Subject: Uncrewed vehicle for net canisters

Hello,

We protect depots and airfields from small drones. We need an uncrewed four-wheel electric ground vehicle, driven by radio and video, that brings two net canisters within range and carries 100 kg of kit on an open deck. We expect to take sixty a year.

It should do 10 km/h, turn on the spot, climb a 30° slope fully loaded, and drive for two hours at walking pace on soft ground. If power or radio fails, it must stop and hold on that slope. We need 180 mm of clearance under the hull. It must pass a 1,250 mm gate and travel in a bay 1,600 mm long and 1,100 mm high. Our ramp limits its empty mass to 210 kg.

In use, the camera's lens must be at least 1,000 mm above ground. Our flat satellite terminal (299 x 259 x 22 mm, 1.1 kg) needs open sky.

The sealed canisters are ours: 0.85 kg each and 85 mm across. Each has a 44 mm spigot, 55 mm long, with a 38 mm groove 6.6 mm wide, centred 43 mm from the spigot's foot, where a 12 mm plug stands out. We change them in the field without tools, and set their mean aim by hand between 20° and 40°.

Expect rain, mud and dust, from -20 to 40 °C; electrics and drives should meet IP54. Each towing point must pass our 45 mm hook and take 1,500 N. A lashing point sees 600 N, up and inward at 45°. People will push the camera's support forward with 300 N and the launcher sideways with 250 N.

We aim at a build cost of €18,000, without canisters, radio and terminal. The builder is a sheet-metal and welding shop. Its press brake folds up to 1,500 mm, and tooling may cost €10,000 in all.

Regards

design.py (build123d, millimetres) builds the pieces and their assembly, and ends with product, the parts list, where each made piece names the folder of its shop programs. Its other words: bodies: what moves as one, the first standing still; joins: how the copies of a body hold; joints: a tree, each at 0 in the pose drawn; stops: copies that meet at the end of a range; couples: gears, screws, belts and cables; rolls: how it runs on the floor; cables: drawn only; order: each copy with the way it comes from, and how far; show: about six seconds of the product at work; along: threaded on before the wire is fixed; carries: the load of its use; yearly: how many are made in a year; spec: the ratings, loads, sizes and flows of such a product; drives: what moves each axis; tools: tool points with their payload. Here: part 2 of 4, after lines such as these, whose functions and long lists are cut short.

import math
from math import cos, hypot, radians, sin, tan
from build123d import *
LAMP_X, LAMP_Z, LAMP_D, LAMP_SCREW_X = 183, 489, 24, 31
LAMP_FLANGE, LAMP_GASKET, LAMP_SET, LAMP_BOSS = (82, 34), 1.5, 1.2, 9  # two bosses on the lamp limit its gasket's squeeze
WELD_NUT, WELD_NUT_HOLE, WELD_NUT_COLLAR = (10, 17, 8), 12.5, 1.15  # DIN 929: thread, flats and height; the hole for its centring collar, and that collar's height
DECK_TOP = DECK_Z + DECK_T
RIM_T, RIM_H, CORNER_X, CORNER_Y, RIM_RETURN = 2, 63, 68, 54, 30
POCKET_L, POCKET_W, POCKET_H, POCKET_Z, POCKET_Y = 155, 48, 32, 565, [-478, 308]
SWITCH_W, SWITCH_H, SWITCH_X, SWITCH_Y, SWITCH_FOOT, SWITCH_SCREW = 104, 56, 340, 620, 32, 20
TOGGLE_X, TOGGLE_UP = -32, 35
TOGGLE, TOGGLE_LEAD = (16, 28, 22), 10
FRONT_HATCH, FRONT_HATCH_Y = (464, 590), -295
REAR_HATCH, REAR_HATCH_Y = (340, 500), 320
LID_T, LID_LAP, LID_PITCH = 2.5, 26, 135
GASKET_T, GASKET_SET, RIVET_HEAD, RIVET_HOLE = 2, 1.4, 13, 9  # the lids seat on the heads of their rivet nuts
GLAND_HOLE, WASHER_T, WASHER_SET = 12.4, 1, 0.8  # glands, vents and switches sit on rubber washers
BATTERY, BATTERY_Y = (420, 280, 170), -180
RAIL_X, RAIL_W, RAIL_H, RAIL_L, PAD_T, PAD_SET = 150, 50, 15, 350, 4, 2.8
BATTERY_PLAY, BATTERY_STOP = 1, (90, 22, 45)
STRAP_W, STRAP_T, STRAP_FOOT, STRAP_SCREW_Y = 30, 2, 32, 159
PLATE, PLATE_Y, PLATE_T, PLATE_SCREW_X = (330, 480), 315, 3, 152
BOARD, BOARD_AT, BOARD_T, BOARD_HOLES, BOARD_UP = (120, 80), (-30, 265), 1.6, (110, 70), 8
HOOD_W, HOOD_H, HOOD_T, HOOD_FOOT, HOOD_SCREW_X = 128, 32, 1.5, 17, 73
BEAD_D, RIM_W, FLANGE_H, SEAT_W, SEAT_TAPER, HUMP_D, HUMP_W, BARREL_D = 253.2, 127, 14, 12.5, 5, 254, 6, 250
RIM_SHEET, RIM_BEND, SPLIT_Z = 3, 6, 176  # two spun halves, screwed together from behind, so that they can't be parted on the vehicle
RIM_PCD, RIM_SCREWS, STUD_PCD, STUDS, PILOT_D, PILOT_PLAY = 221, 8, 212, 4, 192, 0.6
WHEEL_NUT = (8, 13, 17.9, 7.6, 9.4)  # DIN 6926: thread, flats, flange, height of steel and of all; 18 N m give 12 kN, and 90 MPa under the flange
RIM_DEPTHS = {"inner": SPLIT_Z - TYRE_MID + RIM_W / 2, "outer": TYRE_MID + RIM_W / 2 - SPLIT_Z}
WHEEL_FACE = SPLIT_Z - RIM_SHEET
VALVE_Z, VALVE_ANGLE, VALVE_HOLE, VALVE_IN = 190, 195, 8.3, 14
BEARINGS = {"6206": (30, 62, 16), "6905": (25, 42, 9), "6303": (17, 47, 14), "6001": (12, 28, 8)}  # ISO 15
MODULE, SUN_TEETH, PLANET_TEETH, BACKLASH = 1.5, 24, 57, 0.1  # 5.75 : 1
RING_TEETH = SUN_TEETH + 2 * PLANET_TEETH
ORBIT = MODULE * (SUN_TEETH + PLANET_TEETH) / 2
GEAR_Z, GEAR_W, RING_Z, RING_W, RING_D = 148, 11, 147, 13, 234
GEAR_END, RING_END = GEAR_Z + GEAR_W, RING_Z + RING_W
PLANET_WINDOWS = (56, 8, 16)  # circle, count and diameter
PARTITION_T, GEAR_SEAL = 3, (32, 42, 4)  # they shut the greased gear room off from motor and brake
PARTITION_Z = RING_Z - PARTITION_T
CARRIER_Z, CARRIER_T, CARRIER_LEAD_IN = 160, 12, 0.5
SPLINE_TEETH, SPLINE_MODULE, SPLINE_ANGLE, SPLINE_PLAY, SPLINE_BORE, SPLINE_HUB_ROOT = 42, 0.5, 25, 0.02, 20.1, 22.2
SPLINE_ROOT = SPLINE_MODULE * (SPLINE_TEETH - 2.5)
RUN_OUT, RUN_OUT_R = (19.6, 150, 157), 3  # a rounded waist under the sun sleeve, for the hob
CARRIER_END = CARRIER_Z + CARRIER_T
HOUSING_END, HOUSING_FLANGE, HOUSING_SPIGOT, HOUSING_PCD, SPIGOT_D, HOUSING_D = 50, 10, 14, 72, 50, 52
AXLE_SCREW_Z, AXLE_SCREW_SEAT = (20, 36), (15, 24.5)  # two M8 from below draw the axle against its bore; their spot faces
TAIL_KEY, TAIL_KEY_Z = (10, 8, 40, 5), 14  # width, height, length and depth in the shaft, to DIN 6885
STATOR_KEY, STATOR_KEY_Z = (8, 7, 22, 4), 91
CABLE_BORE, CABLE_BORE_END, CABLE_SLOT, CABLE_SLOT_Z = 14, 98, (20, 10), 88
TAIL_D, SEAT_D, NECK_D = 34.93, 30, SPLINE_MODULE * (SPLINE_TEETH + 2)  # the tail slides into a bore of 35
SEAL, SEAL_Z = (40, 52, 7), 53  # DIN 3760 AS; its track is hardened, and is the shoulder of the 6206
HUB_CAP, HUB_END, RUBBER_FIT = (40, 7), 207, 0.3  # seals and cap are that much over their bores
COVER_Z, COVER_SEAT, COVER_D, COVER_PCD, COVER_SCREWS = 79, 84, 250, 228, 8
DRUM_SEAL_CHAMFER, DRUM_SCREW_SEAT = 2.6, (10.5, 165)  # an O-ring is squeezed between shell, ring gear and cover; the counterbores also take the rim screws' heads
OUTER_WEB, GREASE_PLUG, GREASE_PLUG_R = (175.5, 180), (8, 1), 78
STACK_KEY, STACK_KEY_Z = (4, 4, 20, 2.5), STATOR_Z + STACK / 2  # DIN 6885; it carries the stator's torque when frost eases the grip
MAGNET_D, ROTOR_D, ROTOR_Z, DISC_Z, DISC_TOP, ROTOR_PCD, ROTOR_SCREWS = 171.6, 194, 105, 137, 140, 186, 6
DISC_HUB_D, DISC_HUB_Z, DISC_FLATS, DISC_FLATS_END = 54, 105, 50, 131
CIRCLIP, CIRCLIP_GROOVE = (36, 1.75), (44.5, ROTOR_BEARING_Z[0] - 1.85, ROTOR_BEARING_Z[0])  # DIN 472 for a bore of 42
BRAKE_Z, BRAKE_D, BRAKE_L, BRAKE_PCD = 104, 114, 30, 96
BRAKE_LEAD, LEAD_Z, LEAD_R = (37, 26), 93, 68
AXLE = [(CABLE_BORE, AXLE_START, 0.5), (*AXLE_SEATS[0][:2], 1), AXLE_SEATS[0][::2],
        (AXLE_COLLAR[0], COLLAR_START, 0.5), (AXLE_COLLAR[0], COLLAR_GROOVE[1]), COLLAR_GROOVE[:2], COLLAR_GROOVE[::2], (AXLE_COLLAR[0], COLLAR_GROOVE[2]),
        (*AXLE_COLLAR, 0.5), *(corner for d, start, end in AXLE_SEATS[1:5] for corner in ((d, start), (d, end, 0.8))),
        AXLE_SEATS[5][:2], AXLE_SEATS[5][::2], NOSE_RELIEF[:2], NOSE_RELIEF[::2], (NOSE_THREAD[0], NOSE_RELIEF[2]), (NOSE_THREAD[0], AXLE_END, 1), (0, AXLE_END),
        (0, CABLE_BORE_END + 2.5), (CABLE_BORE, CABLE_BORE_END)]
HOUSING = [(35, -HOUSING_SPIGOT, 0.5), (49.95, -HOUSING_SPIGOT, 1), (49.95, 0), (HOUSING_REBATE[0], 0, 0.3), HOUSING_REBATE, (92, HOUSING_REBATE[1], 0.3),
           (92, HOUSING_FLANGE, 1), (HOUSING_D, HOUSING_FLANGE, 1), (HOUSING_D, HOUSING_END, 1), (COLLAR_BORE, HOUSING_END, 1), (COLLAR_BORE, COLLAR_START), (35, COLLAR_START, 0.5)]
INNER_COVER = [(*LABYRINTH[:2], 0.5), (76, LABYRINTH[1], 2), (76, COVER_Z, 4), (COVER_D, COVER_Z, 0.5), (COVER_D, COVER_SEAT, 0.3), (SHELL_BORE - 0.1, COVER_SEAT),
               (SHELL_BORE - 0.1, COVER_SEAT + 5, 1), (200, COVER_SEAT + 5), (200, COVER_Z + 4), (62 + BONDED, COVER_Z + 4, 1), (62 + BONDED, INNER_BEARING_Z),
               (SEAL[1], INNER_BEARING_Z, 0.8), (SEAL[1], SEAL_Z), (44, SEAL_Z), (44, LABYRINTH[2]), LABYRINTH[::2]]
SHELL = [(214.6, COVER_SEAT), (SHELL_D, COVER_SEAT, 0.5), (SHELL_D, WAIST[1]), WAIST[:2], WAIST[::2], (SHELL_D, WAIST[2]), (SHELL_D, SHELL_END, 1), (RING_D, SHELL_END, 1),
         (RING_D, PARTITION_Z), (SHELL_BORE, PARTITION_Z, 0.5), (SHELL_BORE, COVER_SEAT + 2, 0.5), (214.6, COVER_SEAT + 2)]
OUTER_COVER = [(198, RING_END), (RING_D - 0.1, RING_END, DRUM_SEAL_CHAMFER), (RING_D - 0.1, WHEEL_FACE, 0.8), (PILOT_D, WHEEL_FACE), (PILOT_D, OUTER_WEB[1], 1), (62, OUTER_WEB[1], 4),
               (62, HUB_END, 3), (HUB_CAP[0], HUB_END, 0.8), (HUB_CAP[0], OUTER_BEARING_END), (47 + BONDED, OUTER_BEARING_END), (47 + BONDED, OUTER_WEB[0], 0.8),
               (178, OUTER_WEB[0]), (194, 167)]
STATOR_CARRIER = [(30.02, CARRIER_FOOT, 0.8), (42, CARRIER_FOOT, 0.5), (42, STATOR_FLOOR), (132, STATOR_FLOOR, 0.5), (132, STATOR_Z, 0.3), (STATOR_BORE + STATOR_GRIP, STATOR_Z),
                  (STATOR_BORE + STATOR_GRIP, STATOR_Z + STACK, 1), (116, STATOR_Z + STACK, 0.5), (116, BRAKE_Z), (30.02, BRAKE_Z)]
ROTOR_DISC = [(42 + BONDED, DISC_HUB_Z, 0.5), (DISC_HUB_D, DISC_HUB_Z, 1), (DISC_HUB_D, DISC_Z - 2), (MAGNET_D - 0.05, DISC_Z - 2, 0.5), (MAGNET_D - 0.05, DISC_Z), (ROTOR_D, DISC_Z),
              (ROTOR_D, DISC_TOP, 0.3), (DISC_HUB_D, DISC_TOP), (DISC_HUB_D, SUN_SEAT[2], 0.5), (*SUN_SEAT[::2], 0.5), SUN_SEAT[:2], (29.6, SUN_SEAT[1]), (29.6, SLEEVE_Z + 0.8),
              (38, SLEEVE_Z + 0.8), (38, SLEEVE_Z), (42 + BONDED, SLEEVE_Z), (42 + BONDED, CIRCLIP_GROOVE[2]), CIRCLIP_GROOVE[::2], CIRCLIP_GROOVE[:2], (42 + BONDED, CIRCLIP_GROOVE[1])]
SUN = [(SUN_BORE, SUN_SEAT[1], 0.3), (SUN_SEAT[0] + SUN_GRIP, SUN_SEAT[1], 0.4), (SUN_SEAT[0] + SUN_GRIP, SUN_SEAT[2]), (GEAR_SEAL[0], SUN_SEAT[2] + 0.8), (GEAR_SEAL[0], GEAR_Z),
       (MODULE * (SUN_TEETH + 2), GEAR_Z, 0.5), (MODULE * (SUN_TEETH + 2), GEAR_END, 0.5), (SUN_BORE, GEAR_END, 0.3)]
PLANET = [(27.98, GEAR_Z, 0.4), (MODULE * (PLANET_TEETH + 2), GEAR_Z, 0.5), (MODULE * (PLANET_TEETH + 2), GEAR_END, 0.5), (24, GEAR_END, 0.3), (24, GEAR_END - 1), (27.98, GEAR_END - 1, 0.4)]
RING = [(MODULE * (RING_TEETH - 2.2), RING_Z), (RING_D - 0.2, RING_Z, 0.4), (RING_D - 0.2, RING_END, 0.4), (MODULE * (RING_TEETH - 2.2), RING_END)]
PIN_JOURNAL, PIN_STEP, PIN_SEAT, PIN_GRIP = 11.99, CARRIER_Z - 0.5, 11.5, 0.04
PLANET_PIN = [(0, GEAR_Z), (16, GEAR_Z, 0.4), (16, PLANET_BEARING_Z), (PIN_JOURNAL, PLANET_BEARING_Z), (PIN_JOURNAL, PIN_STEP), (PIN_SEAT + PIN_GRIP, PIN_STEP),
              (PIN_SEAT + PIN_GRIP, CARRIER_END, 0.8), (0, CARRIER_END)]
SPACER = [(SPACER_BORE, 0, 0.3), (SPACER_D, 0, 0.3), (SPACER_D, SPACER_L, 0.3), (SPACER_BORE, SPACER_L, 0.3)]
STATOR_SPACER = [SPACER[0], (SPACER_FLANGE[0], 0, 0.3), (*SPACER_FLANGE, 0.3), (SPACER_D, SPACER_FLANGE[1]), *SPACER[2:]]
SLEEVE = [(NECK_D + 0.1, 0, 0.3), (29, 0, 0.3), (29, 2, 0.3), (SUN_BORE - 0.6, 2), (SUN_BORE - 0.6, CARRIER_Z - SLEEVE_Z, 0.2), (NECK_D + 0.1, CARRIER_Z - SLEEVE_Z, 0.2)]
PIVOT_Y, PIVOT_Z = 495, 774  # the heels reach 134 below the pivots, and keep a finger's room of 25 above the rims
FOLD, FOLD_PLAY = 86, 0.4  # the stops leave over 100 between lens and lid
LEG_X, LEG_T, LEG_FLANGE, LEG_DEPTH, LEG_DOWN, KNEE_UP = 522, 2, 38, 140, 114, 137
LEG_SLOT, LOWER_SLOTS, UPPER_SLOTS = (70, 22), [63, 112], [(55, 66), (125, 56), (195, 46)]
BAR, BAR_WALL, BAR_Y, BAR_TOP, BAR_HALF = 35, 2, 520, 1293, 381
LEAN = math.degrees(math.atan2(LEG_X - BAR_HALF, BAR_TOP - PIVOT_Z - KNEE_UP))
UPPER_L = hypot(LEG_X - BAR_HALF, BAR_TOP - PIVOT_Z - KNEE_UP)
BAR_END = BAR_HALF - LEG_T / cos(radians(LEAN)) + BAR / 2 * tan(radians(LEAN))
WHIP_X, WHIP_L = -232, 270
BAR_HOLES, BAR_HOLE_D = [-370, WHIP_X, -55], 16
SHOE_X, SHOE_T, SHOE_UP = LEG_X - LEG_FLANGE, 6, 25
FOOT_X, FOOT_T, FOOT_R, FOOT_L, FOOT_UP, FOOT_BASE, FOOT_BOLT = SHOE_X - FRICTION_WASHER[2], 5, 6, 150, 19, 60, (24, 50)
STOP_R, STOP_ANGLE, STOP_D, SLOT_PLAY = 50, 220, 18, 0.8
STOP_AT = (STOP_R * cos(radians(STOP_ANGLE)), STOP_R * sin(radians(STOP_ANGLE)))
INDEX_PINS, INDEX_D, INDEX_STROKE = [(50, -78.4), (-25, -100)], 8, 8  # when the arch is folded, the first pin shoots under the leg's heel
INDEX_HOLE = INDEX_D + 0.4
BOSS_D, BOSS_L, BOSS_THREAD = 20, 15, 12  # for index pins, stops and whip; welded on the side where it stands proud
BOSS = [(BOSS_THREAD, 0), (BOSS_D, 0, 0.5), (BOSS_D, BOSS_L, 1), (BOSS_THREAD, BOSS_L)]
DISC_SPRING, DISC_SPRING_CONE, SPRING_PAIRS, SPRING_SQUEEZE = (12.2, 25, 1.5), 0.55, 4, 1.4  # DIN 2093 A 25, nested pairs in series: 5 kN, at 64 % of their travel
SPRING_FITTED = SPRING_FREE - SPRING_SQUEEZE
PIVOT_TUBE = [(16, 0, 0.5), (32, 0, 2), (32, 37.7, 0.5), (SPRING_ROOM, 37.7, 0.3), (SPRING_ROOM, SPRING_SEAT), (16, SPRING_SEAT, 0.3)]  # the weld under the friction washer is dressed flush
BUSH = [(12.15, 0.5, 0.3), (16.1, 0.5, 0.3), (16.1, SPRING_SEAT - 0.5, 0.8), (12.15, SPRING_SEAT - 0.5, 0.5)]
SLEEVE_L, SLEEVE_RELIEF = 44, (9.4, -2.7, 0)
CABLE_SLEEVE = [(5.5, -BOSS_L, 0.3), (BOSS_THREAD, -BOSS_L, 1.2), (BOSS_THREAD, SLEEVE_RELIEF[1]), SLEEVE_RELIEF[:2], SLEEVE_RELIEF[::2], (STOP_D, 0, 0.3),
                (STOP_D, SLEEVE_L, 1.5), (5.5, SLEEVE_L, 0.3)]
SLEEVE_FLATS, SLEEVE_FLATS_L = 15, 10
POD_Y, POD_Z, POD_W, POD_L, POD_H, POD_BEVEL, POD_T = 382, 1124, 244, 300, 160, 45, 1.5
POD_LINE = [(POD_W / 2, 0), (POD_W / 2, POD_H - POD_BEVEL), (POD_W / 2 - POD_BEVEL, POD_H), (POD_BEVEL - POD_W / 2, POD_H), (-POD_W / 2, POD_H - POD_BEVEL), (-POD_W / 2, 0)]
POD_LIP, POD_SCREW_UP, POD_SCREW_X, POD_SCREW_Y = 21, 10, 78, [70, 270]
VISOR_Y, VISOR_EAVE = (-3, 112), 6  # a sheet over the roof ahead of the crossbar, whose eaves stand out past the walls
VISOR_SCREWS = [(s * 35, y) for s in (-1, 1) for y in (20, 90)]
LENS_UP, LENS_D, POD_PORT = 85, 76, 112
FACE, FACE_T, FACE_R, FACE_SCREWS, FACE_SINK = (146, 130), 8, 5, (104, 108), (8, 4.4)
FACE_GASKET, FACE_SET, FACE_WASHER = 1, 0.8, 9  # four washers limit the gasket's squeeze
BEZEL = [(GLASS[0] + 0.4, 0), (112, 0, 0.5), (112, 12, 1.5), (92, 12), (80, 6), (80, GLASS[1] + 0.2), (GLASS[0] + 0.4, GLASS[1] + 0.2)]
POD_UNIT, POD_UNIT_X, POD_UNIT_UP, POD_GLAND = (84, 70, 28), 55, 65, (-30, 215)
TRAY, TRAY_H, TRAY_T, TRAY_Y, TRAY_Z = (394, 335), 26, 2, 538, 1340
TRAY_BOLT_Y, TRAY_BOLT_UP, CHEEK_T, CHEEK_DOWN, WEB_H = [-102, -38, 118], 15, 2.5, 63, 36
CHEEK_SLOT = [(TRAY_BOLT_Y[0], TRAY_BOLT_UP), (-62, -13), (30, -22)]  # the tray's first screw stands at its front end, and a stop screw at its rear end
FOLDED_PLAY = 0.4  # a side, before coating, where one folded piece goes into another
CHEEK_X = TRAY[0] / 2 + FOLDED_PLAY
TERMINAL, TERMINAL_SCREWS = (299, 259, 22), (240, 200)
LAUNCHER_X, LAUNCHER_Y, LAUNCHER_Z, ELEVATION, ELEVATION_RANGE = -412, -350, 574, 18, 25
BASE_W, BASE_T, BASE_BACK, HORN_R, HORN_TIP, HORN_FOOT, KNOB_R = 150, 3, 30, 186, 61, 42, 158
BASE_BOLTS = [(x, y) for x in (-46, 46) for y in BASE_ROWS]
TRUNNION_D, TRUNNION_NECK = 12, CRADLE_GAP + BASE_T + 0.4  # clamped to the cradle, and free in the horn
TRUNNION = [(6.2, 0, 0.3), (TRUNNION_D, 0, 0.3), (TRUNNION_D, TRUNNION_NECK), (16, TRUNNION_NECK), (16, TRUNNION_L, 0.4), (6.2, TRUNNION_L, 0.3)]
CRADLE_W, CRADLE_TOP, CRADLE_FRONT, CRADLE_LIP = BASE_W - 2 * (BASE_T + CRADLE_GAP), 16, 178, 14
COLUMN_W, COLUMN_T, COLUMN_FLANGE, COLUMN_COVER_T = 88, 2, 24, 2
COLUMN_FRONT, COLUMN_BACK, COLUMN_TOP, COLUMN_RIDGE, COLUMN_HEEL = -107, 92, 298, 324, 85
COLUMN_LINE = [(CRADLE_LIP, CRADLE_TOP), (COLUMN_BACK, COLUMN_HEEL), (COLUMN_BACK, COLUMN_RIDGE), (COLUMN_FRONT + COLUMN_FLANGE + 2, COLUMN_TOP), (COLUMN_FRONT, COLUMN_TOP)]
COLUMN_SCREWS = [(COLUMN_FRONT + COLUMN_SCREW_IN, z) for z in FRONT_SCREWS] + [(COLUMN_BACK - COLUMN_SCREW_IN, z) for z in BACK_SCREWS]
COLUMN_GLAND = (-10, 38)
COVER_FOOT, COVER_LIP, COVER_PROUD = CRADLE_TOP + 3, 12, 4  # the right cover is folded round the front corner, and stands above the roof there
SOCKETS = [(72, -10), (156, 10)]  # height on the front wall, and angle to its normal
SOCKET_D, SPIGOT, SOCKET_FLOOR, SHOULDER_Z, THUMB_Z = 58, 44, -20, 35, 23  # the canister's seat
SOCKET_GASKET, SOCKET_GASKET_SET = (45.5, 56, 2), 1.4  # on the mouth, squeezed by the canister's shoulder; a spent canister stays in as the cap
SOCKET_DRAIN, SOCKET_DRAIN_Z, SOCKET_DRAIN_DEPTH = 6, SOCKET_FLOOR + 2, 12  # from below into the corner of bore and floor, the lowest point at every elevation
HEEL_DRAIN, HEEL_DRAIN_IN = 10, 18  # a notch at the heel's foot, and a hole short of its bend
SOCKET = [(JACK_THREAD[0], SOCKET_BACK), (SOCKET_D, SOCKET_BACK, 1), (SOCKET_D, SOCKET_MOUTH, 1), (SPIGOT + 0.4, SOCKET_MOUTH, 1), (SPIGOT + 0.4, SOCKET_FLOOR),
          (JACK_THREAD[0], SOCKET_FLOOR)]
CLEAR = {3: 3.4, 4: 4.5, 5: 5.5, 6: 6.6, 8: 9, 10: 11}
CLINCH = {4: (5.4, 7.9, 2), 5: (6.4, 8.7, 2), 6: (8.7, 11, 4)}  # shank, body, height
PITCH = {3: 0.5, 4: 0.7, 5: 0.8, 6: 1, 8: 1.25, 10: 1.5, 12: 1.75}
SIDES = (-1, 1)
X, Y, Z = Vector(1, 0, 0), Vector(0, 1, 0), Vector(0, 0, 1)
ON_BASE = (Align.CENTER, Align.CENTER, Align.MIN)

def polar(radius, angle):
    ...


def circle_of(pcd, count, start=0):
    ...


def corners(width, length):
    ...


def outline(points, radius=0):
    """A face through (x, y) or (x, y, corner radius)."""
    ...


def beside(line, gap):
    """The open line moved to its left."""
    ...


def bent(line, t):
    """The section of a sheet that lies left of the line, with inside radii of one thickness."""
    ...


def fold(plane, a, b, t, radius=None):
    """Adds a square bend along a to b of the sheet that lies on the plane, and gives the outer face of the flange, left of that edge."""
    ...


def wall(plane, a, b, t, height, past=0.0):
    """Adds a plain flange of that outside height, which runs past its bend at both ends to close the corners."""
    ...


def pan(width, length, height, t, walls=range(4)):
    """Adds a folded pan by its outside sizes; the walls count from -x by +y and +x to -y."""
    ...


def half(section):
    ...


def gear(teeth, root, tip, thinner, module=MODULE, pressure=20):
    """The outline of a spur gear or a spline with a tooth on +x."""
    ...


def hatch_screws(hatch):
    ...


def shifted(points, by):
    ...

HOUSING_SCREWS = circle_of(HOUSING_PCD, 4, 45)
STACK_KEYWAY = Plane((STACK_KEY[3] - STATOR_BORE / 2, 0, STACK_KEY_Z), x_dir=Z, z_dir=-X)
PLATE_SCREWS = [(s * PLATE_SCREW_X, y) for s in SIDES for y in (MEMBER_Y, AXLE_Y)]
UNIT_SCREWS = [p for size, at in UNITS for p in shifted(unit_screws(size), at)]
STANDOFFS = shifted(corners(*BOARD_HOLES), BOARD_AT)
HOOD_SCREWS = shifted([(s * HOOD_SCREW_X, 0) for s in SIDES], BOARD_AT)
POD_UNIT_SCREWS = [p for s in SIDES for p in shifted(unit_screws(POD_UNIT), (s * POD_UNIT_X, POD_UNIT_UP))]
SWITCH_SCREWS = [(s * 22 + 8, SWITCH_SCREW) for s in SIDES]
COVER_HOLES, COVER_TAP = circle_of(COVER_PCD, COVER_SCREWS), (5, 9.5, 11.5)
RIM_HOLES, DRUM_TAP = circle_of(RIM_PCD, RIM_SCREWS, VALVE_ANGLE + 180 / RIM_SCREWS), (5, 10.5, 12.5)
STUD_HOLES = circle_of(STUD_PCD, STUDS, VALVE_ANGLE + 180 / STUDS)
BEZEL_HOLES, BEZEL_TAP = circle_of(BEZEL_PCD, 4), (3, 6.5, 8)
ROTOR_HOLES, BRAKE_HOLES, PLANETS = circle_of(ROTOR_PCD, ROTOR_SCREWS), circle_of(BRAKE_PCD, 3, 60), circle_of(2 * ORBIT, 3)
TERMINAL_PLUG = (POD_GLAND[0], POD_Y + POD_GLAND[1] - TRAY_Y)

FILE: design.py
def make_side_pocket():
    """Open toward +x, where it is welded to the rim."""
    x, y = 2 * RIM_T - POCKET_W, POCKET_L / 2 - 2 * RIM_T
    with BuildPart() as pocket:
        extrude(outline([(x, -y), (x, y), (0, y), (0, -y)]), RIM_T)
        wall(Plane.XY, (x, -y), (x, y), RIM_T, POCKET_H, RIM_T - 0.2)
        wall(Plane.XY, (x, y), (0, y), RIM_T, POCKET_H)
        wall(Plane.XY, (0, -y), (x, -y), RIM_T, POCKET_H)
        with Locations([(-POCKET_W / 2, s * 40) for s in SIDES]):
            Hole(CLEAR[5] / 2)
    return pocket.part


def make_switch_plate():
    """The upright block on the rear ledge: a face toward -y, two ears and a foot."""
    t, x = RIM_T, SWITCH_W / 2 - 2 * RIM_T
    face = Plane((0, 0, 0), x_dir=-X, z_dir=Y)
    with BuildPart() as plate:
        extrude(face * outline([(-x, 2 * t), (x, 2 * t), (x, SWITCH_H), (-x, SWITCH_H)]), t)
        wall(face, (-x, 2 * t), (-x, SWITCH_H), t, 13)
        wall(face, (x, SWITCH_H), (x, 2 * t), t, 13)
        wall(face, (x, 2 * t), (-x, 2 * t), t, SWITCH_FOOT)
        with Locations(Plane.XZ * Pos(TOGGLE_X, TOGGLE_UP)):
            Hole(6.2, t)
        with Locations(SWITCH_SCREWS):
            Hole(CLEAR[5] / 2, t)
        with Locations((TOGGLE_X, SWITCH_SCREW)):
            Hole(TOGGLE_LEAD / 2, t)
    return plate.part


def hatch_sheet(hatch, t, hole, window=False):
    with BuildPart() as sheet:
        with BuildSketch():
            RectangleRounded(hatch[0] + 2 * LID_LAP, hatch[1] + 2 * LID_LAP, LID_LAP / 2)
            if window:
                RectangleRounded(*hatch, 4, mode=Mode.SUBTRACT)
            with Locations(hatch_screws(hatch)):
                Circle(hole / 2, mode=Mode.SUBTRACT)
        extrude(amount=t)
    return sheet.part


def make_front_lid():
    return hatch_sheet(FRONT_HATCH, LID_T, CLEAR[6])


def make_rear_lid():
    return hatch_sheet(REAR_HATCH, LID_T, CLEAR[6])


def make_front_gasket():
    return hatch_sheet(FRONT_HATCH, GASKET_T, RIVET_HEAD + 0.6, window=True)


def make_rear_gasket():
    return hatch_sheet(REAR_HATCH, GASKET_T, RIVET_HEAD + 0.6, window=True)


def make_lamp_gasket():
    with BuildPart() as gasket:
        with BuildSketch():
            SlotOverall(*LAMP_FLANGE)
            Circle(LAMP_D / 2 + 0.2, mode=Mode.SUBTRACT)
            with GridLocations(2 * LAMP_SCREW_X, 0, 2, 1):
                Circle(LAMP_BOSS / 2 + 0.3, mode=Mode.SUBTRACT)
        extrude(amount=LAMP_GASKET)
    return gasket.part


def hat(width, height, foot, length, t, screw_x, screw):
    """A strap over width x height, with a foot and a screw hole on each side."""
    x = width / 2
    with BuildPart() as piece:
        extrude(Plane.XZ * bent([(-x - foot, 0), (-x, 0), (-x, height), (x, height), (x, 0), (x + foot, 0)], t), length / 2, both=True)
        with Locations([(s * screw_x, 0) for s in SIDES]):
            Hole(CLEAR[screw] / 2, t)
    return piece.part


def make_battery_strap():
    return hat(BATTERY[1] + BATTERY_PLAY, PAD_SET + BATTERY[2], STRAP_FOOT, STRAP_W, STRAP_T, STRAP_SCREW_Y, 6)


def make_battery_pad():
    with BuildPart() as pad:
        with BuildSketch():
            RectangleRounded(RAIL_W - 8, BATTERY[1] - 20, 4)
        extrude(amount=PAD_T)
    return pad.part


def make_equipment_plate():  # carries the electrics and spreads the controllers' heat
    with BuildPart() as plate:
        with BuildSketch():
            RectangleRounded(*PLATE, 10)
            for spots, d in ((PLATE_SCREWS, CLEAR[6]), (UNIT_SCREWS, CLEAR[5]), (STANDOFFS, 4.2), (HOOD_SCREWS, CLINCH[4][0])):
                with Locations(shifted(spots, (0, -PLATE_Y))):
                    Circle(d / 2, mode=Mode.SUBTRACT)
        extrude(amount=PLATE_T)
    return plate.part


def make_board_hood():
    return hat(HOOD_W, HOOD_H, HOOD_FOOT, BOARD[1], HOOD_T, HOOD_SCREW_X, 4)


def make_control_board():
    with BuildPart() as board:
        with BuildSketch():
            Rectangle(*BOARD)
            with Locations(corners(*BOARD_HOLES)):
                Circle(1.6, mode=Mode.SUBTRACT)
        extrude(amount=BOARD_T)
    return board.part


# ---- Wheel drive
def turned(section):
    with BuildPart() as piece:
        revolve(half(section), Axis.Z)
    return piece.part


def spline(root_d, tip_d, thinner=0.0):
    return gear(SPLINE_TEETH, root_d / 2, tip_d / 2, thinner, SPLINE_MODULE, SPLINE_ANGLE)


def make_axle():
    waist, start, end = RUN_OUT
    with BuildPart() as axle:
        revolve(half(AXLE), Axis.Z)
        for (width, _, length, depth), z, d in ((TAIL_KEY, TAIL_KEY_Z, TAIL_D), (STATOR_KEY, STATOR_KEY_Z, SEAT_D)):
            with BuildSketch(Plane((depth - d / 2, 0, z), x_dir=Z, z_dir=-X)):
                SlotOverall(length, width)
            extrude(amount=depth, mode=Mode.SUBTRACT)
        with BuildSketch(Plane((0, 0, CABLE_SLOT_Z), x_dir=Z, z_dir=X)):
            SlotOverall(*CABLE_SLOT)
        extrude(amount=20, mode=Mode.SUBTRACT)
        with BuildSketch(Plane.XZ):
            with Locations((waist / 2 + RUN_OUT_R, (start + end) / 2)):
                SlotCenterToCenter(end - start, 2 * RUN_OUT_R, rotation=90)
        revolve(axis=Axis.Z, mode=Mode.SUBTRACT)
        with BuildSketch(Plane.XY.offset(end)):
            Circle(NECK_D)
            add(spline(SPLINE_ROOT, SPLINE_HUB_ROOT, SPLINE_PLAY), mode=Mode.SUBTRACT)
        extrude(amount=CARRIER_END - end, mode=Mode.SUBTRACT)
        with Locations([Plane((0, -TAIL_D / 2, z), z_dir=-Y) for z in AXLE_SCREW_Z]):
            Hole(4, TAIL_D / 2)  # M8
    return axle.part


def keyway_floor(key, shaft):
    return shaft / 2 + key[1] - key[3] + 0.3


def make_axle_housing():
    spot_d, spot_r = AXLE_SCREW_SEAT
    with BuildPart() as housing:
        revolve(half(HOUSING), Axis.Z)
        Box(keyway_floor(TAIL_KEY, TAIL_D), TAIL_KEY[0], 4 * HOUSING_END, align=(Align.MAX, Align.CENTER, Align.CENTER), mode=Mode.SUBTRACT)
        with Locations(HOUSING_SCREWS):
            Hole(CLEAR[10] / 2)
        with Locations([Plane((0, -HOUSING_D / 2, z), z_dir=-Y) for z in AXLE_SCREW_Z]):
            Hole(spot_d / 2, HOUSING_D / 2 - spot_r)
            Hole(CLEAR[8] / 2, HOUSING_D / 2 - 10)
    return housing.part


def make_inner_cover():
    with BuildPart() as cover:
        revolve(half(INNER_COVER), Axis.Z)
        with Locations(COVER_HOLES):
            Hole(CLEAR[5] / 2)
    return cover.part


def make_wheel_shell():
    """The drum of the drive; the wheel slides over it."""
    with BuildPart() as shell:
        revolve(half(SHELL), Axis.Z)
        for spots, z, (d, tapped, drilled) in ((COVER_HOLES, COVER_SEAT, COVER_TAP), (RIM_HOLES, PARTITION_Z, DRUM_TAP)):
            with Locations([(x, y, z) for x, y in spots]):
                Hole(d / 2, tapped)
                Hole((d - PITCH[d]) / 2, drilled)
    return shell.part


def make_outer_cover():
    """Shuts the gear room, and is the hub that the wheel is bolted to."""
    with BuildPart() as cover:
        revolve(half(OUTER_COVER), Axis.Z)
        with Locations([(x, y, WHEEL_FACE) for x, y in RIM_HOLES]):
            CounterBoreHole(CLEAR[5] / 2, DRUM_SCREW_SEAT[0] / 2, WHEEL_FACE - DRUM_SCREW_SEAT[1])
        with Locations([(x, y, WHEEL_FACE) for x, y in STUD_HOLES]):
            Hole(4)  # M8
        with Locations((GREASE_PLUG_R, 0, OUTER_WEB[1])):
            Hole(GREASE_PLUG[0] / 2)
    return cover.part


def make_partition():
    with BuildPart() as partition:
        with BuildSketch():
            Circle(RING_D / 2 - 0.15)
            Circle(GEAR_SEAL[1] / 2, mode=Mode.SUBTRACT)
            with Locations(RIM_HOLES):
                Circle(CLEAR[5] / 2, mode=Mode.SUBTRACT)
        extrude(amount=PARTITION_T)
    return partition.part


def rim_section(depth):
    """A rim half with its joint face on z = 0 and the face of its flange at that depth: disc, barrel, hump, seat, flange and flare."""
    t, toe, edge = RIM_SHEET, BEAD_D / 2 - SEAT_W * tan(radians(SEAT_TAPER)), BEAD_D / 2 + FLANGE_H
    line = [((PILOT_D + PILOT_PLAY) / 2, 0), (BARREL_D / 2, 0), (BARREL_D / 2, depth - SEAT_W - HUMP_W), (HUMP_D / 2, depth - SEAT_W - HUMP_W / 2), (toe, depth - SEAT_W),
            (BEAD_D / 2, depth), (edge - 3, depth), (edge, depth + 3)]
    outside, inside = [0, RIM_BEND + t, 1, t + 1, 1, t, 2 * t, 0], [0, RIM_BEND, t + 1, 1, t + 1, 2 * t, t, 0]
    return outline([(*p, r) for p, r in zip(line, outside)] + [(*p, r) for p, r in zip(beside(line, t), inside)][::-1])


def rim_half(depth, hand, screw_hole):
    """hand: -1 for the half that is turned over."""
    with BuildPart() as rim:
        revolve(Plane.XZ * rim_section(depth), Axis.Z)
        for spots, d in ((RIM_HOLES, screw_hole), (STUD_HOLES, CLEAR[8])):
            with Locations([(x, hand * y, RIM_SHEET) for x, y in spots]):
                Hole(d / 2, RIM_SHEET)
    return rim.part


def make_inner_rim():
    return rim_half(RIM_DEPTHS["inner"], -1, CLEAR[5])


def make_outer_rim():
    with BuildPart() as rim:
        add(rim_half(RIM_DEPTHS["outer"], 1, CLINCH[5][0]))
        with Locations(Plane((*polar(BARREL_D / 2, VALVE_ANGLE), VALVE_Z - SPLIT_Z), z_dir=(*polar(1, VALVE_ANGLE), 0))):
            Hole(VALVE_HOLE / 2, 2 * RIM_SHEET)
    return rim.part


def make_stator_carrier():  # keyed, and clamped between 6206 and stator spacer; retaining compound passes the motor's heat on to the axle
    with BuildPart() as carrier:
        revolve(half(STATOR_CARRIER), Axis.Z)
        Box(keyway_floor(STATOR_KEY, SEAT_D), STATOR_KEY[0], 2 * BRAKE_Z, align=(Align.MAX, Align.CENTER, Align.CENTER), mode=Mode.SUBTRACT)
        with BuildSketch(STACK_KEYWAY):
            SlotOverall(STACK_KEY[2], STACK_KEY[0])
        extrude(amount=STACK_KEY[1], mode=Mode.SUBTRACT)
        Box(25, CABLE_SLOT[1], CABLE_SLOT_Z + CABLE_SLOT[0] / 2, align=(Align.MIN, Align.CENTER, Align.MIN), mode=Mode.SUBTRACT)
        with Locations([*BRAKE_HOLES, BRAKE_LEAD]):
            Hole(CLEAR[5] / 2, BRAKE_Z)
    return carrier.part


def make_rotor_disc():
    with BuildPart() as disc:
        revolve(half(ROTOR_DISC), Axis.Z)
        with Locations([(0, s * (DISC_FLATS / 2 + 5)) for s in SIDES]):
            Box(DISC_HUB_D, 10, DISC_FLATS_END, align=ON_BASE, mode=Mode.SUBTRACT)
        with Locations(ROTOR_HOLES):
            Hole(CLEAR[4] / 2, DISC_TOP)
    return disc.part


def spur_gear(section, teeth):
    pitch_r = MODULE * teeth / 2
    with BuildPart() as wheel:
        revolve(half(section), Axis.Z)
        with BuildSketch(Plane.XY.offset(GEAR_Z)):
            Circle(pitch_r + 2 * MODULE)
            add(gear(teeth, pitch_r - 1.25 * MODULE, pitch_r + 1.1 * MODULE, BACKLASH), mode=Mode.SUBTRACT)
        extrude(amount=GEAR_W, mode=Mode.SUBTRACT)
    return wheel.part


def make_sun_gear():  # its knurled spigot is pressed into the rotor disc
    return spur_gear(SUN, SUN_TEETH)

def make_planet_gear():
    with BuildPart() as planet:
        add(spur_gear(PLANET, PLANET_TEETH))
        with Locations([(x, y, GEAR_END) for x, y in circle_of(*PLANET_WINDOWS[:2])]):
            Hole(PLANET_WINDOWS[2] / 2)
    return planet.part


def ring_spaces():
    """What the broach takes out of the ring gear."""
    pitch_r = MODULE * RING_TEETH / 2
    return gear(RING_TEETH, pitch_r - MODULE, pitch_r + 1.25 * MODULE, -BACKLASH)


def make_ring_gear():  # quenched and tempered as sold, since its flanks see 290 MPa at peak torque; its faces are set in flange sealant
    with BuildPart() as ring:
        with BuildSketch(Plane.XY.offset(RING_Z)):
            Circle(RING[1][0] / 2)
            with Locations(RIM_HOLES):
                Circle(CLEAR[5] / 2, mode=Mode.SUBTRACT)
            add(ring_spaces(), mode=Mode.SUBTRACT)
        extrude(amount=RING_W)
        chamfer(ring.edges().sort_by(SortBy.LENGTH)[-2:], RING[1][2])
    return ring.part


def carrier_spaces():
    """What the broach takes out of the planet carrier."""
    return spline(SPLINE_ROOT, SPLINE_HUB_ROOT)


def make_planet_carrier():
    with BuildPart() as carrier:
        extrude(outline([p for a in (0, 120, 240) for p in ((*polar(ORBIT + 13, a - 9), 10), (*polar(ORBIT + 13, a + 9), 10), (*polar(20, a + 60), 20))]), CARRIER_T)
        with Locations(Rot(180, 0, 0)):
            CounterSinkHole(SPLINE_BORE / 2, SPLINE_BORE / 2 + CARRIER_LEAD_IN, counter_sink_angle=90)
        extrude(carrier_spaces(), CARRIER_T, mode=Mode.SUBTRACT)
        with Locations(PLANETS):
            Hole(PIN_SEAT / 2)
    return carrier.part


def make_planet_pin():
    return turned(PLANET_PIN)


def make_bearing_spacer():
    return turned(SPACER)


def make_stator_spacer():
    return turned(STATOR_SPACER)


def make_sun_sleeve():
    return turned(SLEEVE)


# ---- Arch
def make_lower_leg():
    """A channel with the outside of its web on z = 0, the pivot at the origin and the knee toward +y."""
    t, x, mitre = LEG_T, LEG_DEPTH / 2 - 2 * LEG_T, tan(radians(LEAN / 2))
    top, width = KNEE_UP - t * mitre, LEG_FLANGE - 2 * t
    length = top - t * mitre + LEG_DOWN
    with BuildPart() as leg:
        with BuildSketch():
            add(outline([(-x, -LEG_DOWN), (x, -LEG_DOWN), (x, length - LEG_DOWN), (x - 2, top), (2 - x, top), (-x, length - LEG_DOWN)]))
            Circle(PIVOT_TUBE[1][0] / 2 + 0.15, mode=Mode.SUBTRACT)
            with Locations([(0, y) for y in LOWER_SLOTS]):
                SlotOverall(*LEG_SLOT, mode=Mode.SUBTRACT)
        extrude(amount=t)
        flange = fold(Plane.XY, (-x, -LEG_DOWN), (-x, length - LEG_DOWN), t)
        extrude(flange * outline([(0, 0), (length, 0), (length - width * mitre, width), (0, width, 2)]), t)
        flange = fold(Plane.XY, (x, length - LEG_DOWN), (x, -LEG_DOWN), t)
        extrude(flange * outline([(0, 0), (length, 0), (length, width, 2), (width * mitre, width)]), t)
    return leg.part


def make_left_upper_leg():
    """A tapered channel with the outside of its web on z = 0, the knee at the origin and the front toward +x."""
    t, mitre, width = LEG_T, tan(radians(LEAN / 2)), LEG_FLANGE - 2 * LEG_T
    x, top_x, back = LEG_DEPTH / 2 - 2 * t, BAR / 2 + 0.5, PIVOT_Y - BAR_Y
    rear, front = [(-x, 1.2), (back - top_x, UPPER_L)], [(back + top_x, UPPER_L), (x, 1.2)]
    with BuildPart() as leg:
        with BuildSketch():
            add(outline([rear[0], (2 - x, t * mitre), (x - 2, t * mitre), front[1], front[0], rear[1]]))
            for y, length in UPPER_SLOTS:
                with Locations((back * y / UPPER_L, y)):
                    SlotOverall(length, LEG_SLOT[1], mode=Mode.SUBTRACT)
        extrude(amount=t)
        flange, length = fold(Plane.XY, *rear, t), math.dist(*rear)
        extrude(flange * outline([(0, 0), (length, 0), (length + 8, width, 2), (width * mitre, width)]), t)
        flange, length = fold(Plane.XY, *front, t), math.dist(*front)
        extrude(flange * outline([(0, 0), (length, 0), (length - width * mitre, width), (-8, width, 2)]), t)
    return leg.part


def make_right_upper_leg():
    with BuildPart() as leg:
        add(make_left_upper_leg())
        mirror(about=Plane.YZ, mode=Mode.REPLACE)
    return leg.part


def make_crossbar():
    over = BAR * tan(radians(LEAN))
    with BuildPart() as bar:
        with BuildSketch(Plane.YZ):
            RectangleRounded(BAR, BAR, 2 * BAR_WALL)
            RectangleRounded(BAR - 2 * BAR_WALL, BAR - 2 * BAR_WALL, BAR_WALL, mode=Mode.SUBTRACT)
        extrude(amount=BAR_END + over, both=True)
        extrude(Plane.XZ * outline([(-BAR_END - over, -BAR), (BAR_END + over, -BAR), (BAR_END - over, BAR), (over - BAR_END, BAR)]), BAR, both=True, mode=Mode.INTERSECT)
        with Locations([(x, 0, -BAR / 2) for x in BAR_HOLES]):
            Hole(BAR_HOLE_D / 2, 2 * BAR_WALL)  # ways for the cables; the whip's lead is drawn through the one under it
        with Locations((WHIP_X, 0, BAR / 2)):
            Hole(BOSS_THREAD / 2 + 0.5, 2 * BAR_WALL)  # under the whip's boss
    return bar.part


def make_leg_shoe():
    x = LEG_DEPTH / 2 - LEG_T
    with BuildPart() as shoe:
        extrude(outline([(-x, -LEG_DOWN), (x, -LEG_DOWN), (x, SHOE_UP), (-x, SHOE_UP)], 2), SHOE_T)
        Hole(PIVOT_TUBE[1][0] / 2 + 0.15)
        with Locations(INDEX_PINS):
            Hole(INDEX_HOLE / 2)
        with Locations(STOP_AT):
            Hole(BOSS_D / 2 + 0.15)
    return shoe.part


def make_boss():
    return turned(BOSS)


def make_pivot_tube():
    return turned(PIVOT_TUBE)


def make_pivot_bush():
    return turned(BUSH)


def make_cable_sleeve():
    """The right leg's stop, through which the arch's cable leaves."""
    with BuildPart() as sleeve:
        revolve(half(CABLE_SLEEVE), Axis.Z)
        with Locations([(0, s * (SLEEVE_FLATS / 2 + 2), SLEEVE_L - SLEEVE_FLATS_L) for s in SIDES]):
            Box(STOP_D, 4, SLEEVE_FLATS_L, align=ON_BASE, mode=Mode.SUBTRACT)
    return sleeve.part


def make_right_foot():
    """An angle with its outer face on x = 0, the pivot at the origin and its base toward +x."""
    y, low = FOOT_L / 2, DECK_TOP - PIVOT_Z
    bend_z, reach = low + FOOT_T + FOOT_R, FOOT_BASE - FOOT_T - FOOT_R
    with BuildPart() as foot:
        with BuildSketch(Plane.YZ):
            add(outline([(-y, bend_z), (y, bend_z), (y, FOOT_UP, 12), (-y, FOOT_UP, 12)]))
            SlotArc(Edge.make_circle(STOP_R, start_angle=STOP_ANGLE, end_angle=STOP_ANGLE + FOLD), STOP_D + SLOT_PLAY, mode=Mode.SUBTRACT)
            Circle(5.1, mode=Mode.SUBTRACT)
            with Locations(INDEX_PINS):
                Circle(BOSS_D / 2 + 0.15, mode=Mode.SUBTRACT)
        extrude(amount=FOOT_T)
        base = fold(Plane.YZ, (y, bend_z), (-y, bend_z), FOOT_T, FOOT_R)
        extrude(base * outline([(0, 0), (FOOT_L, 0), (FOOT_L, reach, 8), (0, reach, 8)]), FOOT_T)
        with Locations([(FOOT_BOLT[0], s * FOOT_BOLT[1], low) for s in SIDES]):
            Hole(CLEAR[8] / 2, FOOT_T)
    return foot.part


def make_left_foot():
    with BuildPart() as foot:
        add(make_right_foot())
        mirror(about=Plane.YZ, mode=Mode.REPLACE)
    return foot.part


def pod_shell(line, glands=()):
    """A side and half the roof, notched for the crossbar."""
    under = BAR_TOP - BAR - POD_Z
    x = POD_W / 2 - (under - POD_H + POD_BEVEL)
    with BuildPart() as shell:
        extrude(Plane.XZ * bent(line, POD_T), -POD_L)
        notch = outline([(x, under), (x, 2 * POD_H), (-x, 2 * POD_H), (-x, under), (5 - x, under - 5), (x - 5, under - 5)])
        extrude(Plane.XZ.offset(POD_Y - BAR_Y) * notch, BAR / 2 + 0.15, both=True, mode=Mode.SUBTRACT)
        with Locations([Plane.YZ * Pos(y, POD_SCREW_UP) for y in POD_SCREW_Y]):
            Hole(CLINCH[5][0] / 2, POD_W)
        with Locations([(*at, POD_H) for at in VISOR_SCREWS]):
            Hole(CLINCH[4][0] / 2, POD_T)
        for at in glands:
            with Locations((*at, POD_H)):
                Hole(GLAND_HOLE / 2, POD_T)
    return shell.part


def make_right_pod_shell():
    return pod_shell([(0, POD_H), *POD_LINE[3:]], [POD_GLAND])


def make_left_pod_shell():
    return pod_shell([*POD_LINE[:3], (0, POD_H)])


def make_pod_visor():
    ridge, eave = (POD_LINE[2][0] + FOLDED_PLAY, POD_H), (POD_W / 2 + FOLDED_PLAY + VISOR_EAVE, POD_LINE[1][1] - VISOR_EAVE)
    with BuildPart() as visor:
        extrude(Plane.XZ.offset(-VISOR_Y[1]) * bent([(-eave[0], eave[1]), (-ridge[0], ridge[1]), ridge, eave], POD_T), VISOR_Y[1] - VISOR_Y[0])
        with Locations([(*at, POD_H + POD_T) for at in VISOR_SCREWS]):
            Hole(CLEAR[4] / 2, POD_T)
    return visor.part


def pod_wall(holes):
    inside = beside(POD_LINE, POD_T)
    with BuildPart() as end:
        with BuildSketch():
            add(outline([inside[0], *((*p, POD_T) for p in inside[1:-1]), inside[-1]]))
            for spots, d in [([(s * POD_SCREW_X, POD_SCREW_UP) for s in SIDES], CLINCH[5][0]), *holes]:
                with Locations(spots):
                    Circle(d / 2, mode=Mode.SUBTRACT)
        extrude(amount=POD_T)
    return end.part


def make_pod_front():
    return pod_wall([([(0, LENS_UP)], POD_PORT), (shifted(corners(*FACE_SCREWS), (0, LENS_UP)), CLINCH[4][0])])


def make_pod_back():
    return pod_wall([(POD_UNIT_SCREWS, CLEAR[5])])


def make_pod_floor():
    up = 2 * POD_T + POD_SCREW_UP
    with BuildPart() as floor:
        pan(POD_W + 2 * (POD_T + FOLDED_PLAY), POD_L + 2 * (POD_T + FOLDED_PLAY), POD_LIP, POD_T)
        with Locations([Plane.YZ * Pos(y - POD_L / 2, up) for y in POD_SCREW_Y], [Plane.XZ * Pos(s * POD_SCREW_X, up) for s in SIDES]):
            Hole(CLEAR[5] / 2, POD_L)
    return floor.part


def make_camera_plate():
    with BuildPart() as plate:
        with BuildSketch():
            RectangleRounded(*FACE, FACE_R)
        extrude(amount=FACE_T)
        Hole(LENS_D / 2)
        with Locations(BEZEL_HOLES):
            Hole(CLEAR[3] / 2)
        with Locations([(x, y, FACE_T) for x, y in corners(*FACE_SCREWS)]):
            CounterBoreHole(CLEAR[4] / 2, FACE_SINK[0] / 2, FACE_SINK[1])
    return plate.part


def make_camera_gasket():
    with BuildPart() as gasket:
        with BuildSketch():
            RectangleRounded(*FACE, FACE_R)
            Circle(POD_PORT / 2, mode=Mode.SUBTRACT)
            with Locations(corners(*FACE_SCREWS)):
                Circle(FACE_WASHER / 2 + 0.3, mode=Mode.SUBTRACT)
        extrude(amount=FACE_GASKET)
    return gasket.part


def make_bezel():
    d, tapped, drilled = BEZEL_TAP
    with BuildPart() as bezel:
        revolve(half(BEZEL), Axis.Z)
        with Locations(BEZEL_HOLES):
            Hole(d / 2, tapped)
            Hole((d - PITCH[d]) / 2, drilled)
    return bezel.part


def make_tray():
    with BuildPart() as tray:
        pan(*TRAY, TRAY_H, TRAY_T)
        with Locations([Plane.YZ * Pos(y, TRAY_BOLT_UP) for y in TRAY_BOLT_Y]):
            Hole(CLINCH[6][0] / 2, TRAY[0])
        with Locations(corners(*TERMINAL_SCREWS)):
            Hole(CLEAR[5] / 2)
        with Locations(TERMINAL_PLUG):
            Hole(10)  # for the terminal's plug
    return tray.part


def make_tray_cheek():
    """Counts from the middle of the tray's underside; the notch sits on the crossbar."""
    y, bar, top, low = TRAY[1] / 2 - 2, BAR_Y - TRAY_Y, BAR_TOP - TRAY_Z, -CHEEK_DOWN
    with BuildPart() as cheek:
        with BuildSketch():
            add(outline([(-y, TRAY_H, 3), (-y, -13, 10), (23 - y, low, 10), (bar - BAR / 2 - 0.1, low), (bar - BAR / 2 - 0.1, top, 2), (bar + BAR / 2 + 0.1, top, 2),
                         (bar + BAR / 2 + 0.1, low), (y - 48, low, 10), (y, -20, 10), (y, TRAY_H, 3)]))
            with Locations([(at, TRAY_BOLT_UP) for at in TRAY_BOLT_Y[1:]]):
                Circle(CLEAR[6] / 2, mode=Mode.SUBTRACT)
            SlotArc(Edge.make_three_point_arc(*CHEEK_SLOT), 7, mode=Mode.SUBTRACT)
        extrude(amount=CHEEK_T)
    return cheek.part


def make_tray_web():
    """Stands on the crossbar and braces the cheeks."""
    with BuildPart() as web:
        with BuildSketch():
            Rectangle(2 * CHEEK_X, WEB_H, align=(Align.CENTER, Align.MIN))
        extrude(amount=LEG_T)
    return web.part


# ---- Launcher
def make_right_horn():
    """An angle on the deck, whose curved slot takes a clamp knob."""
    t, low = BASE_T, DECK_TOP - LAUNCHER_Z
    side, bend_z = Plane.YZ.offset(-BASE_W / 2), low + 2 * t
    ahead = lambda radius, angle: polar(radius, 180 - angle)
    with BuildPart() as horn:
        with BuildSketch(side) as web:
            with BuildLine():
                Polyline(ahead(HORN_R, HORN_TIP), ahead(KNOB_R - 22, 52), (-92, 20), (BASE_BACK, 20), (BASE_BACK, bend_z), (-HORN_R, bend_z), (-HORN_R, 0))
                ThreePointArc((-HORN_R, 0), ahead(HORN_R, HORN_TIP / 2), ahead(HORN_R, HORN_TIP))
            make_face()
            fillet(web.vertices().filter_by(lambda v: v.Y > 10), 6)
            SlotArc(Edge.make_circle(KNOB_R, start_angle=180 - ELEVATION - ELEVATION_RANGE, end_angle=180 - ELEVATION), 6 + SLOT_PLAY, mode=Mode.SUBTRACT)
            Circle(TRUNNION_D / 2 + 0.2, mode=Mode.SUBTRACT)
        extrude(amount=t, dir=X)
        wall(side, (BASE_BACK, bend_z), (-HORN_R, bend_z), t, HORN_FOOT)
        with Locations([(x, y, low) for x, y in BASE_BOLTS if x < 0]):
            Hole(CLEAR[8] / 2, t)
    return horn.part


def make_left_horn():
    with BuildPart() as horn:
        add(make_right_horn())
        mirror(about=Plane.YZ, mode=Mode.REPLACE)
    return horn.part


def make_trunnion():
    return turned(TRUNNION)


def make_cradle():
    t, x, front = BASE_T, CRADLE_W / 2 - 2 * BASE_T, CRADLE_FRONT - 2 * BASE_T
    top, length, lip = Plane((0, 0, CRADLE_TOP), x_dir=X, z_dir=-Z), front + CRADLE_LIP, CRADLE_TOP + CRADLE_LIP - 2 * t
    with BuildPart() as cradle:
        extrude(top * outline([(-x, -CRADLE_LIP), (x, -CRADLE_LIP), (x, front), (-x, front)]), t)
        side = fold(top, (-x, -CRADLE_LIP), (-x, front), t)
        extrude(side * outline([(0, 0), (length, 0), (length, lip, 1), (0, lip, CRADLE_LIP)]), t)
        side = fold(top, (x, front), (x, -CRADLE_LIP), t)
        extrude(side * outline([(0, 0), (length, 0), (length, lip, CRADLE_LIP), (0, lip, 1)]), t)
        wall(top, (-x, front), (x, front), t, CRADLE_TOP + 18, t - 0.2)
        with Locations([Plane.YZ * Pos(y, 0) for y in (0, -KNOB_R)]):
            Hole(CLINCH[6][0] / 2, CRADLE_W)
    return cradle.part


def make_column_front():
    t, x, back = COLUMN_T, COLUMN_W / 2, COLUMN_FRONT + COLUMN_FLANGE
    with BuildPart() as front:
        extrude(Plane.XY.offset(CRADLE_TOP) * bent([(-x, back), (-x, COLUMN_FRONT), (x, COLUMN_FRONT), (x, back)], t), COLUMN_TOP - t - CRADLE_TOP)
        with BuildSketch(Plane.XZ.offset(-COLUMN_FRONT)):
            with Locations([(0, z - t / 2 * tan(radians(angle))) for z, angle in SOCKETS]):
                SlotOverall(SOCKET_D + 1.4, SOCKET_D + 0.4, rotation=90)
        extrude(amount=-t, mode=Mode.SUBTRACT)
        with Locations([Plane.YZ * Pos(*p) for p in COLUMN_SCREWS[:4]]):
            Hole(CLINCH[4][0] / 2, COLUMN_W)
    return front.part


def make_column_back():
    """Top, back and heel in one strip, with two flanges for the covers."""
    t, x, low, high = COLUMN_T, COLUMN_W / 2, COLUMN_HEEL + 15, COLUMN_RIDGE - 20
    face, (foot, bend) = Plane.XZ.offset(-COLUMN_BACK), (Vector(0, *p) for p in COLUMN_LINE[:2])
    heel = Plane(foot, x_dir=bend - foot, z_dir=(bend - foot).cross(X))
    with BuildPart() as back:
        extrude(Plane.YZ * bent(COLUMN_LINE, t), x, both=True)
        with BuildSketch(face):
            with Locations([(s * x, (low + high) / 2) for s in SIDES]):
                Rectangle(4 * t, high - low)
            with Locations([(s * x, z) for s in SIDES for z in (low - 1.5, high + 1.5)]):
                SlotOverall(18, 3)
        extrude(amount=t, mode=Mode.SUBTRACT)
        wall(face, (2 * t - x, low), (2 * t - x, high), t, COLUMN_FLANGE)
        wall(face, (x - 2 * t, high), (x - 2 * t, low), t, COLUMN_FLANGE)
        with Locations([Plane.YZ * Pos(*p) for p in COLUMN_SCREWS[4:]]):
            Hole(CLINCH[4][0] / 2, COLUMN_W)
        with Locations([heel * Pos(along, 0) for along in (0, (bend - foot).length - HEEL_DRAIN_IN)]):
            Hole(HEEL_DRAIN / 2, 2 * t)
    return back.part


def cover_sheet(*front):
    """A side of the column, closed by these corners from the ridge forward and down."""
    with BuildPart() as cover:
        with BuildSketch():
            add(outline([(CRADLE_LIP + 4, COVER_FOOT), *COLUMN_LINE[1:3], *front], 3))
            with Locations(COLUMN_SCREWS):
                Circle(CLEAR[4] / 2, mode=Mode.SUBTRACT)
            with Locations(COLUMN_GLAND):
                Circle(GLAND_HOLE / 2, mode=Mode.SUBTRACT)
        extrude(amount=COLUMN_COVER_T)
    return cover.part


def make_column_cover():
    return cover_sheet(*COLUMN_LINE[3:], (COLUMN_FRONT, COVER_FOOT))


def make_lipped_cover():
    foot, top = (COLUMN_FRONT, COVER_FOOT), (COLUMN_FRONT, COLUMN_TOP + COVER_PROUD)
    with BuildPart() as cover:
        add(cover_sheet((*top, 0), (*foot, 0)))
        wall(Plane.XY, foot, top, COLUMN_COVER_T, COVER_LIP)
    return cover.part


def make_canister_socket():
    with BuildPart() as socket:
        revolve(half(SOCKET), Axis.Z)
        with Locations(Plane((SOCKET_D / 2, 0, THUMB_Z), z_dir=X)):
            Hole(3, 10)  # M6 for the thumb screw
        with Locations(Plane((0, -SOCKET_D / 2, SOCKET_DRAIN_Z), z_dir=Y)):
            Cylinder(SOCKET_DRAIN / 2, SOCKET_DRAIN_DEPTH, align=(Align.CENTER, Align.CENTER, Align.MIN), mode=Mode.SUBTRACT)
            with Locations((0, 0, SOCKET_DRAIN_DEPTH)):
                Cone(SOCKET_DRAIN / 2, 0, 0.3 * SOCKET_DRAIN, align=(Align.CENTER, Align.CENTER, Align.MIN), mode=Mode.SUBTRACT)  # the drill's point
    return socket.part


def make_socket_gasket():
    bore, outside, t = SOCKET_GASKET
    with BuildPart() as gasket:
        with BuildSketch():
            Circle(outside / 2)
            Circle(bore / 2, mode=Mode.SUBTRACT)
        extrude(amount=t)
    return gasket.part


# ---- Bought parts
def ring(bore, outside, start, end):
    return [(bore, start), (outside, start), (outside, end), (bore, end)]


def stepped(start, *steps):
    """The half section of a solid of (diameter, up to z) steps."""
    section, z = [(0, start)], start
    for d, end in steps:
        section, z = section + [(d, z), (d, end)], end
    return section + [(0, z)]


def hexagon(flats, z=0.0):
    return Plane.XY.offset(z) * outline(circle_of(flats / cos(radians(30)), 6))


def make_screw(d, length, head, height, key, dome=False):
    shank = [(0, -length), (d, -length, min(0.6, d / 8)), (d, 0), (head, 0)]
    top = [(head, 0.15 * height), (0.8 * head, 0.65 * height), (0.48 * head, height)] if dome else [(head, height, d / 10)]
    with BuildPart() as screw:
        revolve(half([*shank, *top, (0, height)]), Axis.Z)
        extrude(hexagon(key, height), -0.55 * height, mode=Mode.SUBTRACT)
    return screw.part


def make_cap_screw(d, length):
    head, key = {3: (5.5, 2.5), 4: (7, 3), 5: (8.5, 4), 6: (10, 5), 8: (13, 6), 10: (16, 8), 12: (18, 10)}[d]
    return make_screw(d, length, head, d, key)


def make_button_screw(d, length):
    head, key = {3: (5.7, 2), 4: (7.6, 2.5), 5: (9.5, 3), 6: (10.5, 4), 8: (14, 5)}[d]
    return make_screw(d, length, head, 0.55 * d, key, dome=True)


def make_nut(d, flats, height, insert=0.0):
    with BuildPart() as nut:
        extrude(hexagon(flats), height)
        if insert:
            Cylinder(0.46 * flats, insert, align=ON_BASE)
        Hole(d / 2)
    return nut.part


def make_weld_nut():
    with BuildPart() as nut:
        add(make_nut(*WELD_NUT))
        revolve(half(ring(WELD_NUT[0] + 0.5, WELD_NUT_HOLE - 0.1, -WELD_NUT_COLLAR, 0)), Axis.Z)
    return nut.part


def make_wheel_nut():
    d, flats, flange, height, insert = WHEEL_NUT
    with BuildPart() as nut:
        add(make_nut(d, flats, height, insert))
        revolve(half([(d, 0), (flange, 0), (flange, 1.2), (flats - 1, 2.4), (d, 2.4)]), Axis.Z)
    return nut.part


def make_clinch_nut(d):
    shank, body, height = CLINCH[d]
    return turned([(d, -0.9), (shank, -0.9), (shank, 0), (body, 0), (body, height), (d, height)])


def make_rivet_nut():
    return turned([(0, -17), (RIVET_HOLE, -17, 1), (RIVET_HOLE, 0), (RIVET_HEAD, 0), (RIVET_HEAD, GASKET_SET), (6.4, GASKET_SET), (6.4, -3), (6, -3), (6, -15), (0, -15)])


def make_circlip():
    with BuildPart() as clip:
        revolve(half(ring(CIRCLIP[0], CIRCLIP_GROOVE[0], 0, CIRCLIP[1])), Axis.Z)
        Box(CIRCLIP_GROOVE[0], 8, 2 * CIRCLIP[1], align=(Align.MIN, Align.CENTER, Align.CENTER), mode=Mode.SUBTRACT)
    return clip.part


def make_disc_springs():
    """Nested pairs, turned about by turns, as fitted."""
    (d, outside, t), pitch = DISC_SPRING, SPRING_FITTED / SPRING_PAIRS
    cone = pitch - 2 * t
    rims = [p for k in range(0, SPRING_PAIRS, 2) for p in ((d + 2, k * pitch), (outside, k * pitch + cone), (outside, (k + 2) * pitch - cone))]
    bores = [p for k in range(SPRING_PAIRS - 1, 0, -2) for p in ((d, k * pitch + cone), (outside - 2, k * pitch), (d, k * pitch - cone))]
    return turned([(d, 0), *rims, (d + 2, SPRING_FITTED), (d, SPRING_FITTED), *bores])


def make_pivot_bolt():
    with BuildPart() as bolt:
        revolve(half(stepped(-56, (10, -40), (12, 0), (18, 9))), Axis.Z)
        extrude(hexagon(6, 9), -5, mode=Mode.SUBTRACT)
    return bolt.part


def make_inner_ring(name):
    d, outside, width = BEARINGS[name]
    return turned(ring(d, d + 0.32 * (outside - d), 0, width))


def make_outer_ring(name):
    """With its balls and its two seals, which lie a little inside the faces."""
    d, outside, width = BEARINGS[name]
    seal, land = d + 0.32 * (outside - d) + 0.2, d + 0.72 * (outside - d)
    return turned([(seal, 0.5), (land, 0.5), (land, 0), (outside, 0, 0.6), (outside, width, 0.6), (land, width), (land, width - 0.5), (seal, width - 0.5)])


def make_o_ring(bore, cord):
    with BuildPart() as o_ring:
        Torus((bore + cord) / 2, cord / 2)
    return o_ring.part


def make_lip_seal():
    """The sealing lip faces the bearing, and the dust lip the labyrinth."""
    d, outside, width = SEAL[0], SEAL[1] + RUBBER_FIT, SEAL[2]
    return turned([(d, 0), (outside, 0), (outside, width, 0.5), (outside - 3, width), (outside - 3, 2), (d + 5, 2), (d + 4, width - 1), (d, width - 1), (d, width - 2), (d + 2.5, 1.8), (d, 0.6)])


def make_gear_seal():
    d, outside, width = GEAR_SEAL[0], GEAR_SEAL[1] + RUBBER_FIT, GEAR_SEAL[2]
    return turned([(d + 2.5, 0), (outside, 0, 0.4), (outside, width), (outside - 3, width), (outside - 3, 1.5), (d + 4, 1.5), (d + 3, width - 0.5), (d, width - 0.5), (d, width - 1.5)])


def make_hub_cap():
    d, start = HUB_CAP[0] + RUBBER_FIT, HUB_END - HUB_CAP[1]
    return turned([(0, HUB_END - 1.5), (d - 4, HUB_END - 1.5), (d - 4, start), (d, start, 0.5), (d, HUB_END), (0, HUB_END)])


def make_key(key):
    with BuildPart() as piece:
        with BuildSketch():
            SlotOverall(key[2], key[0])
        extrude(amount=key[1])
    return piece.part
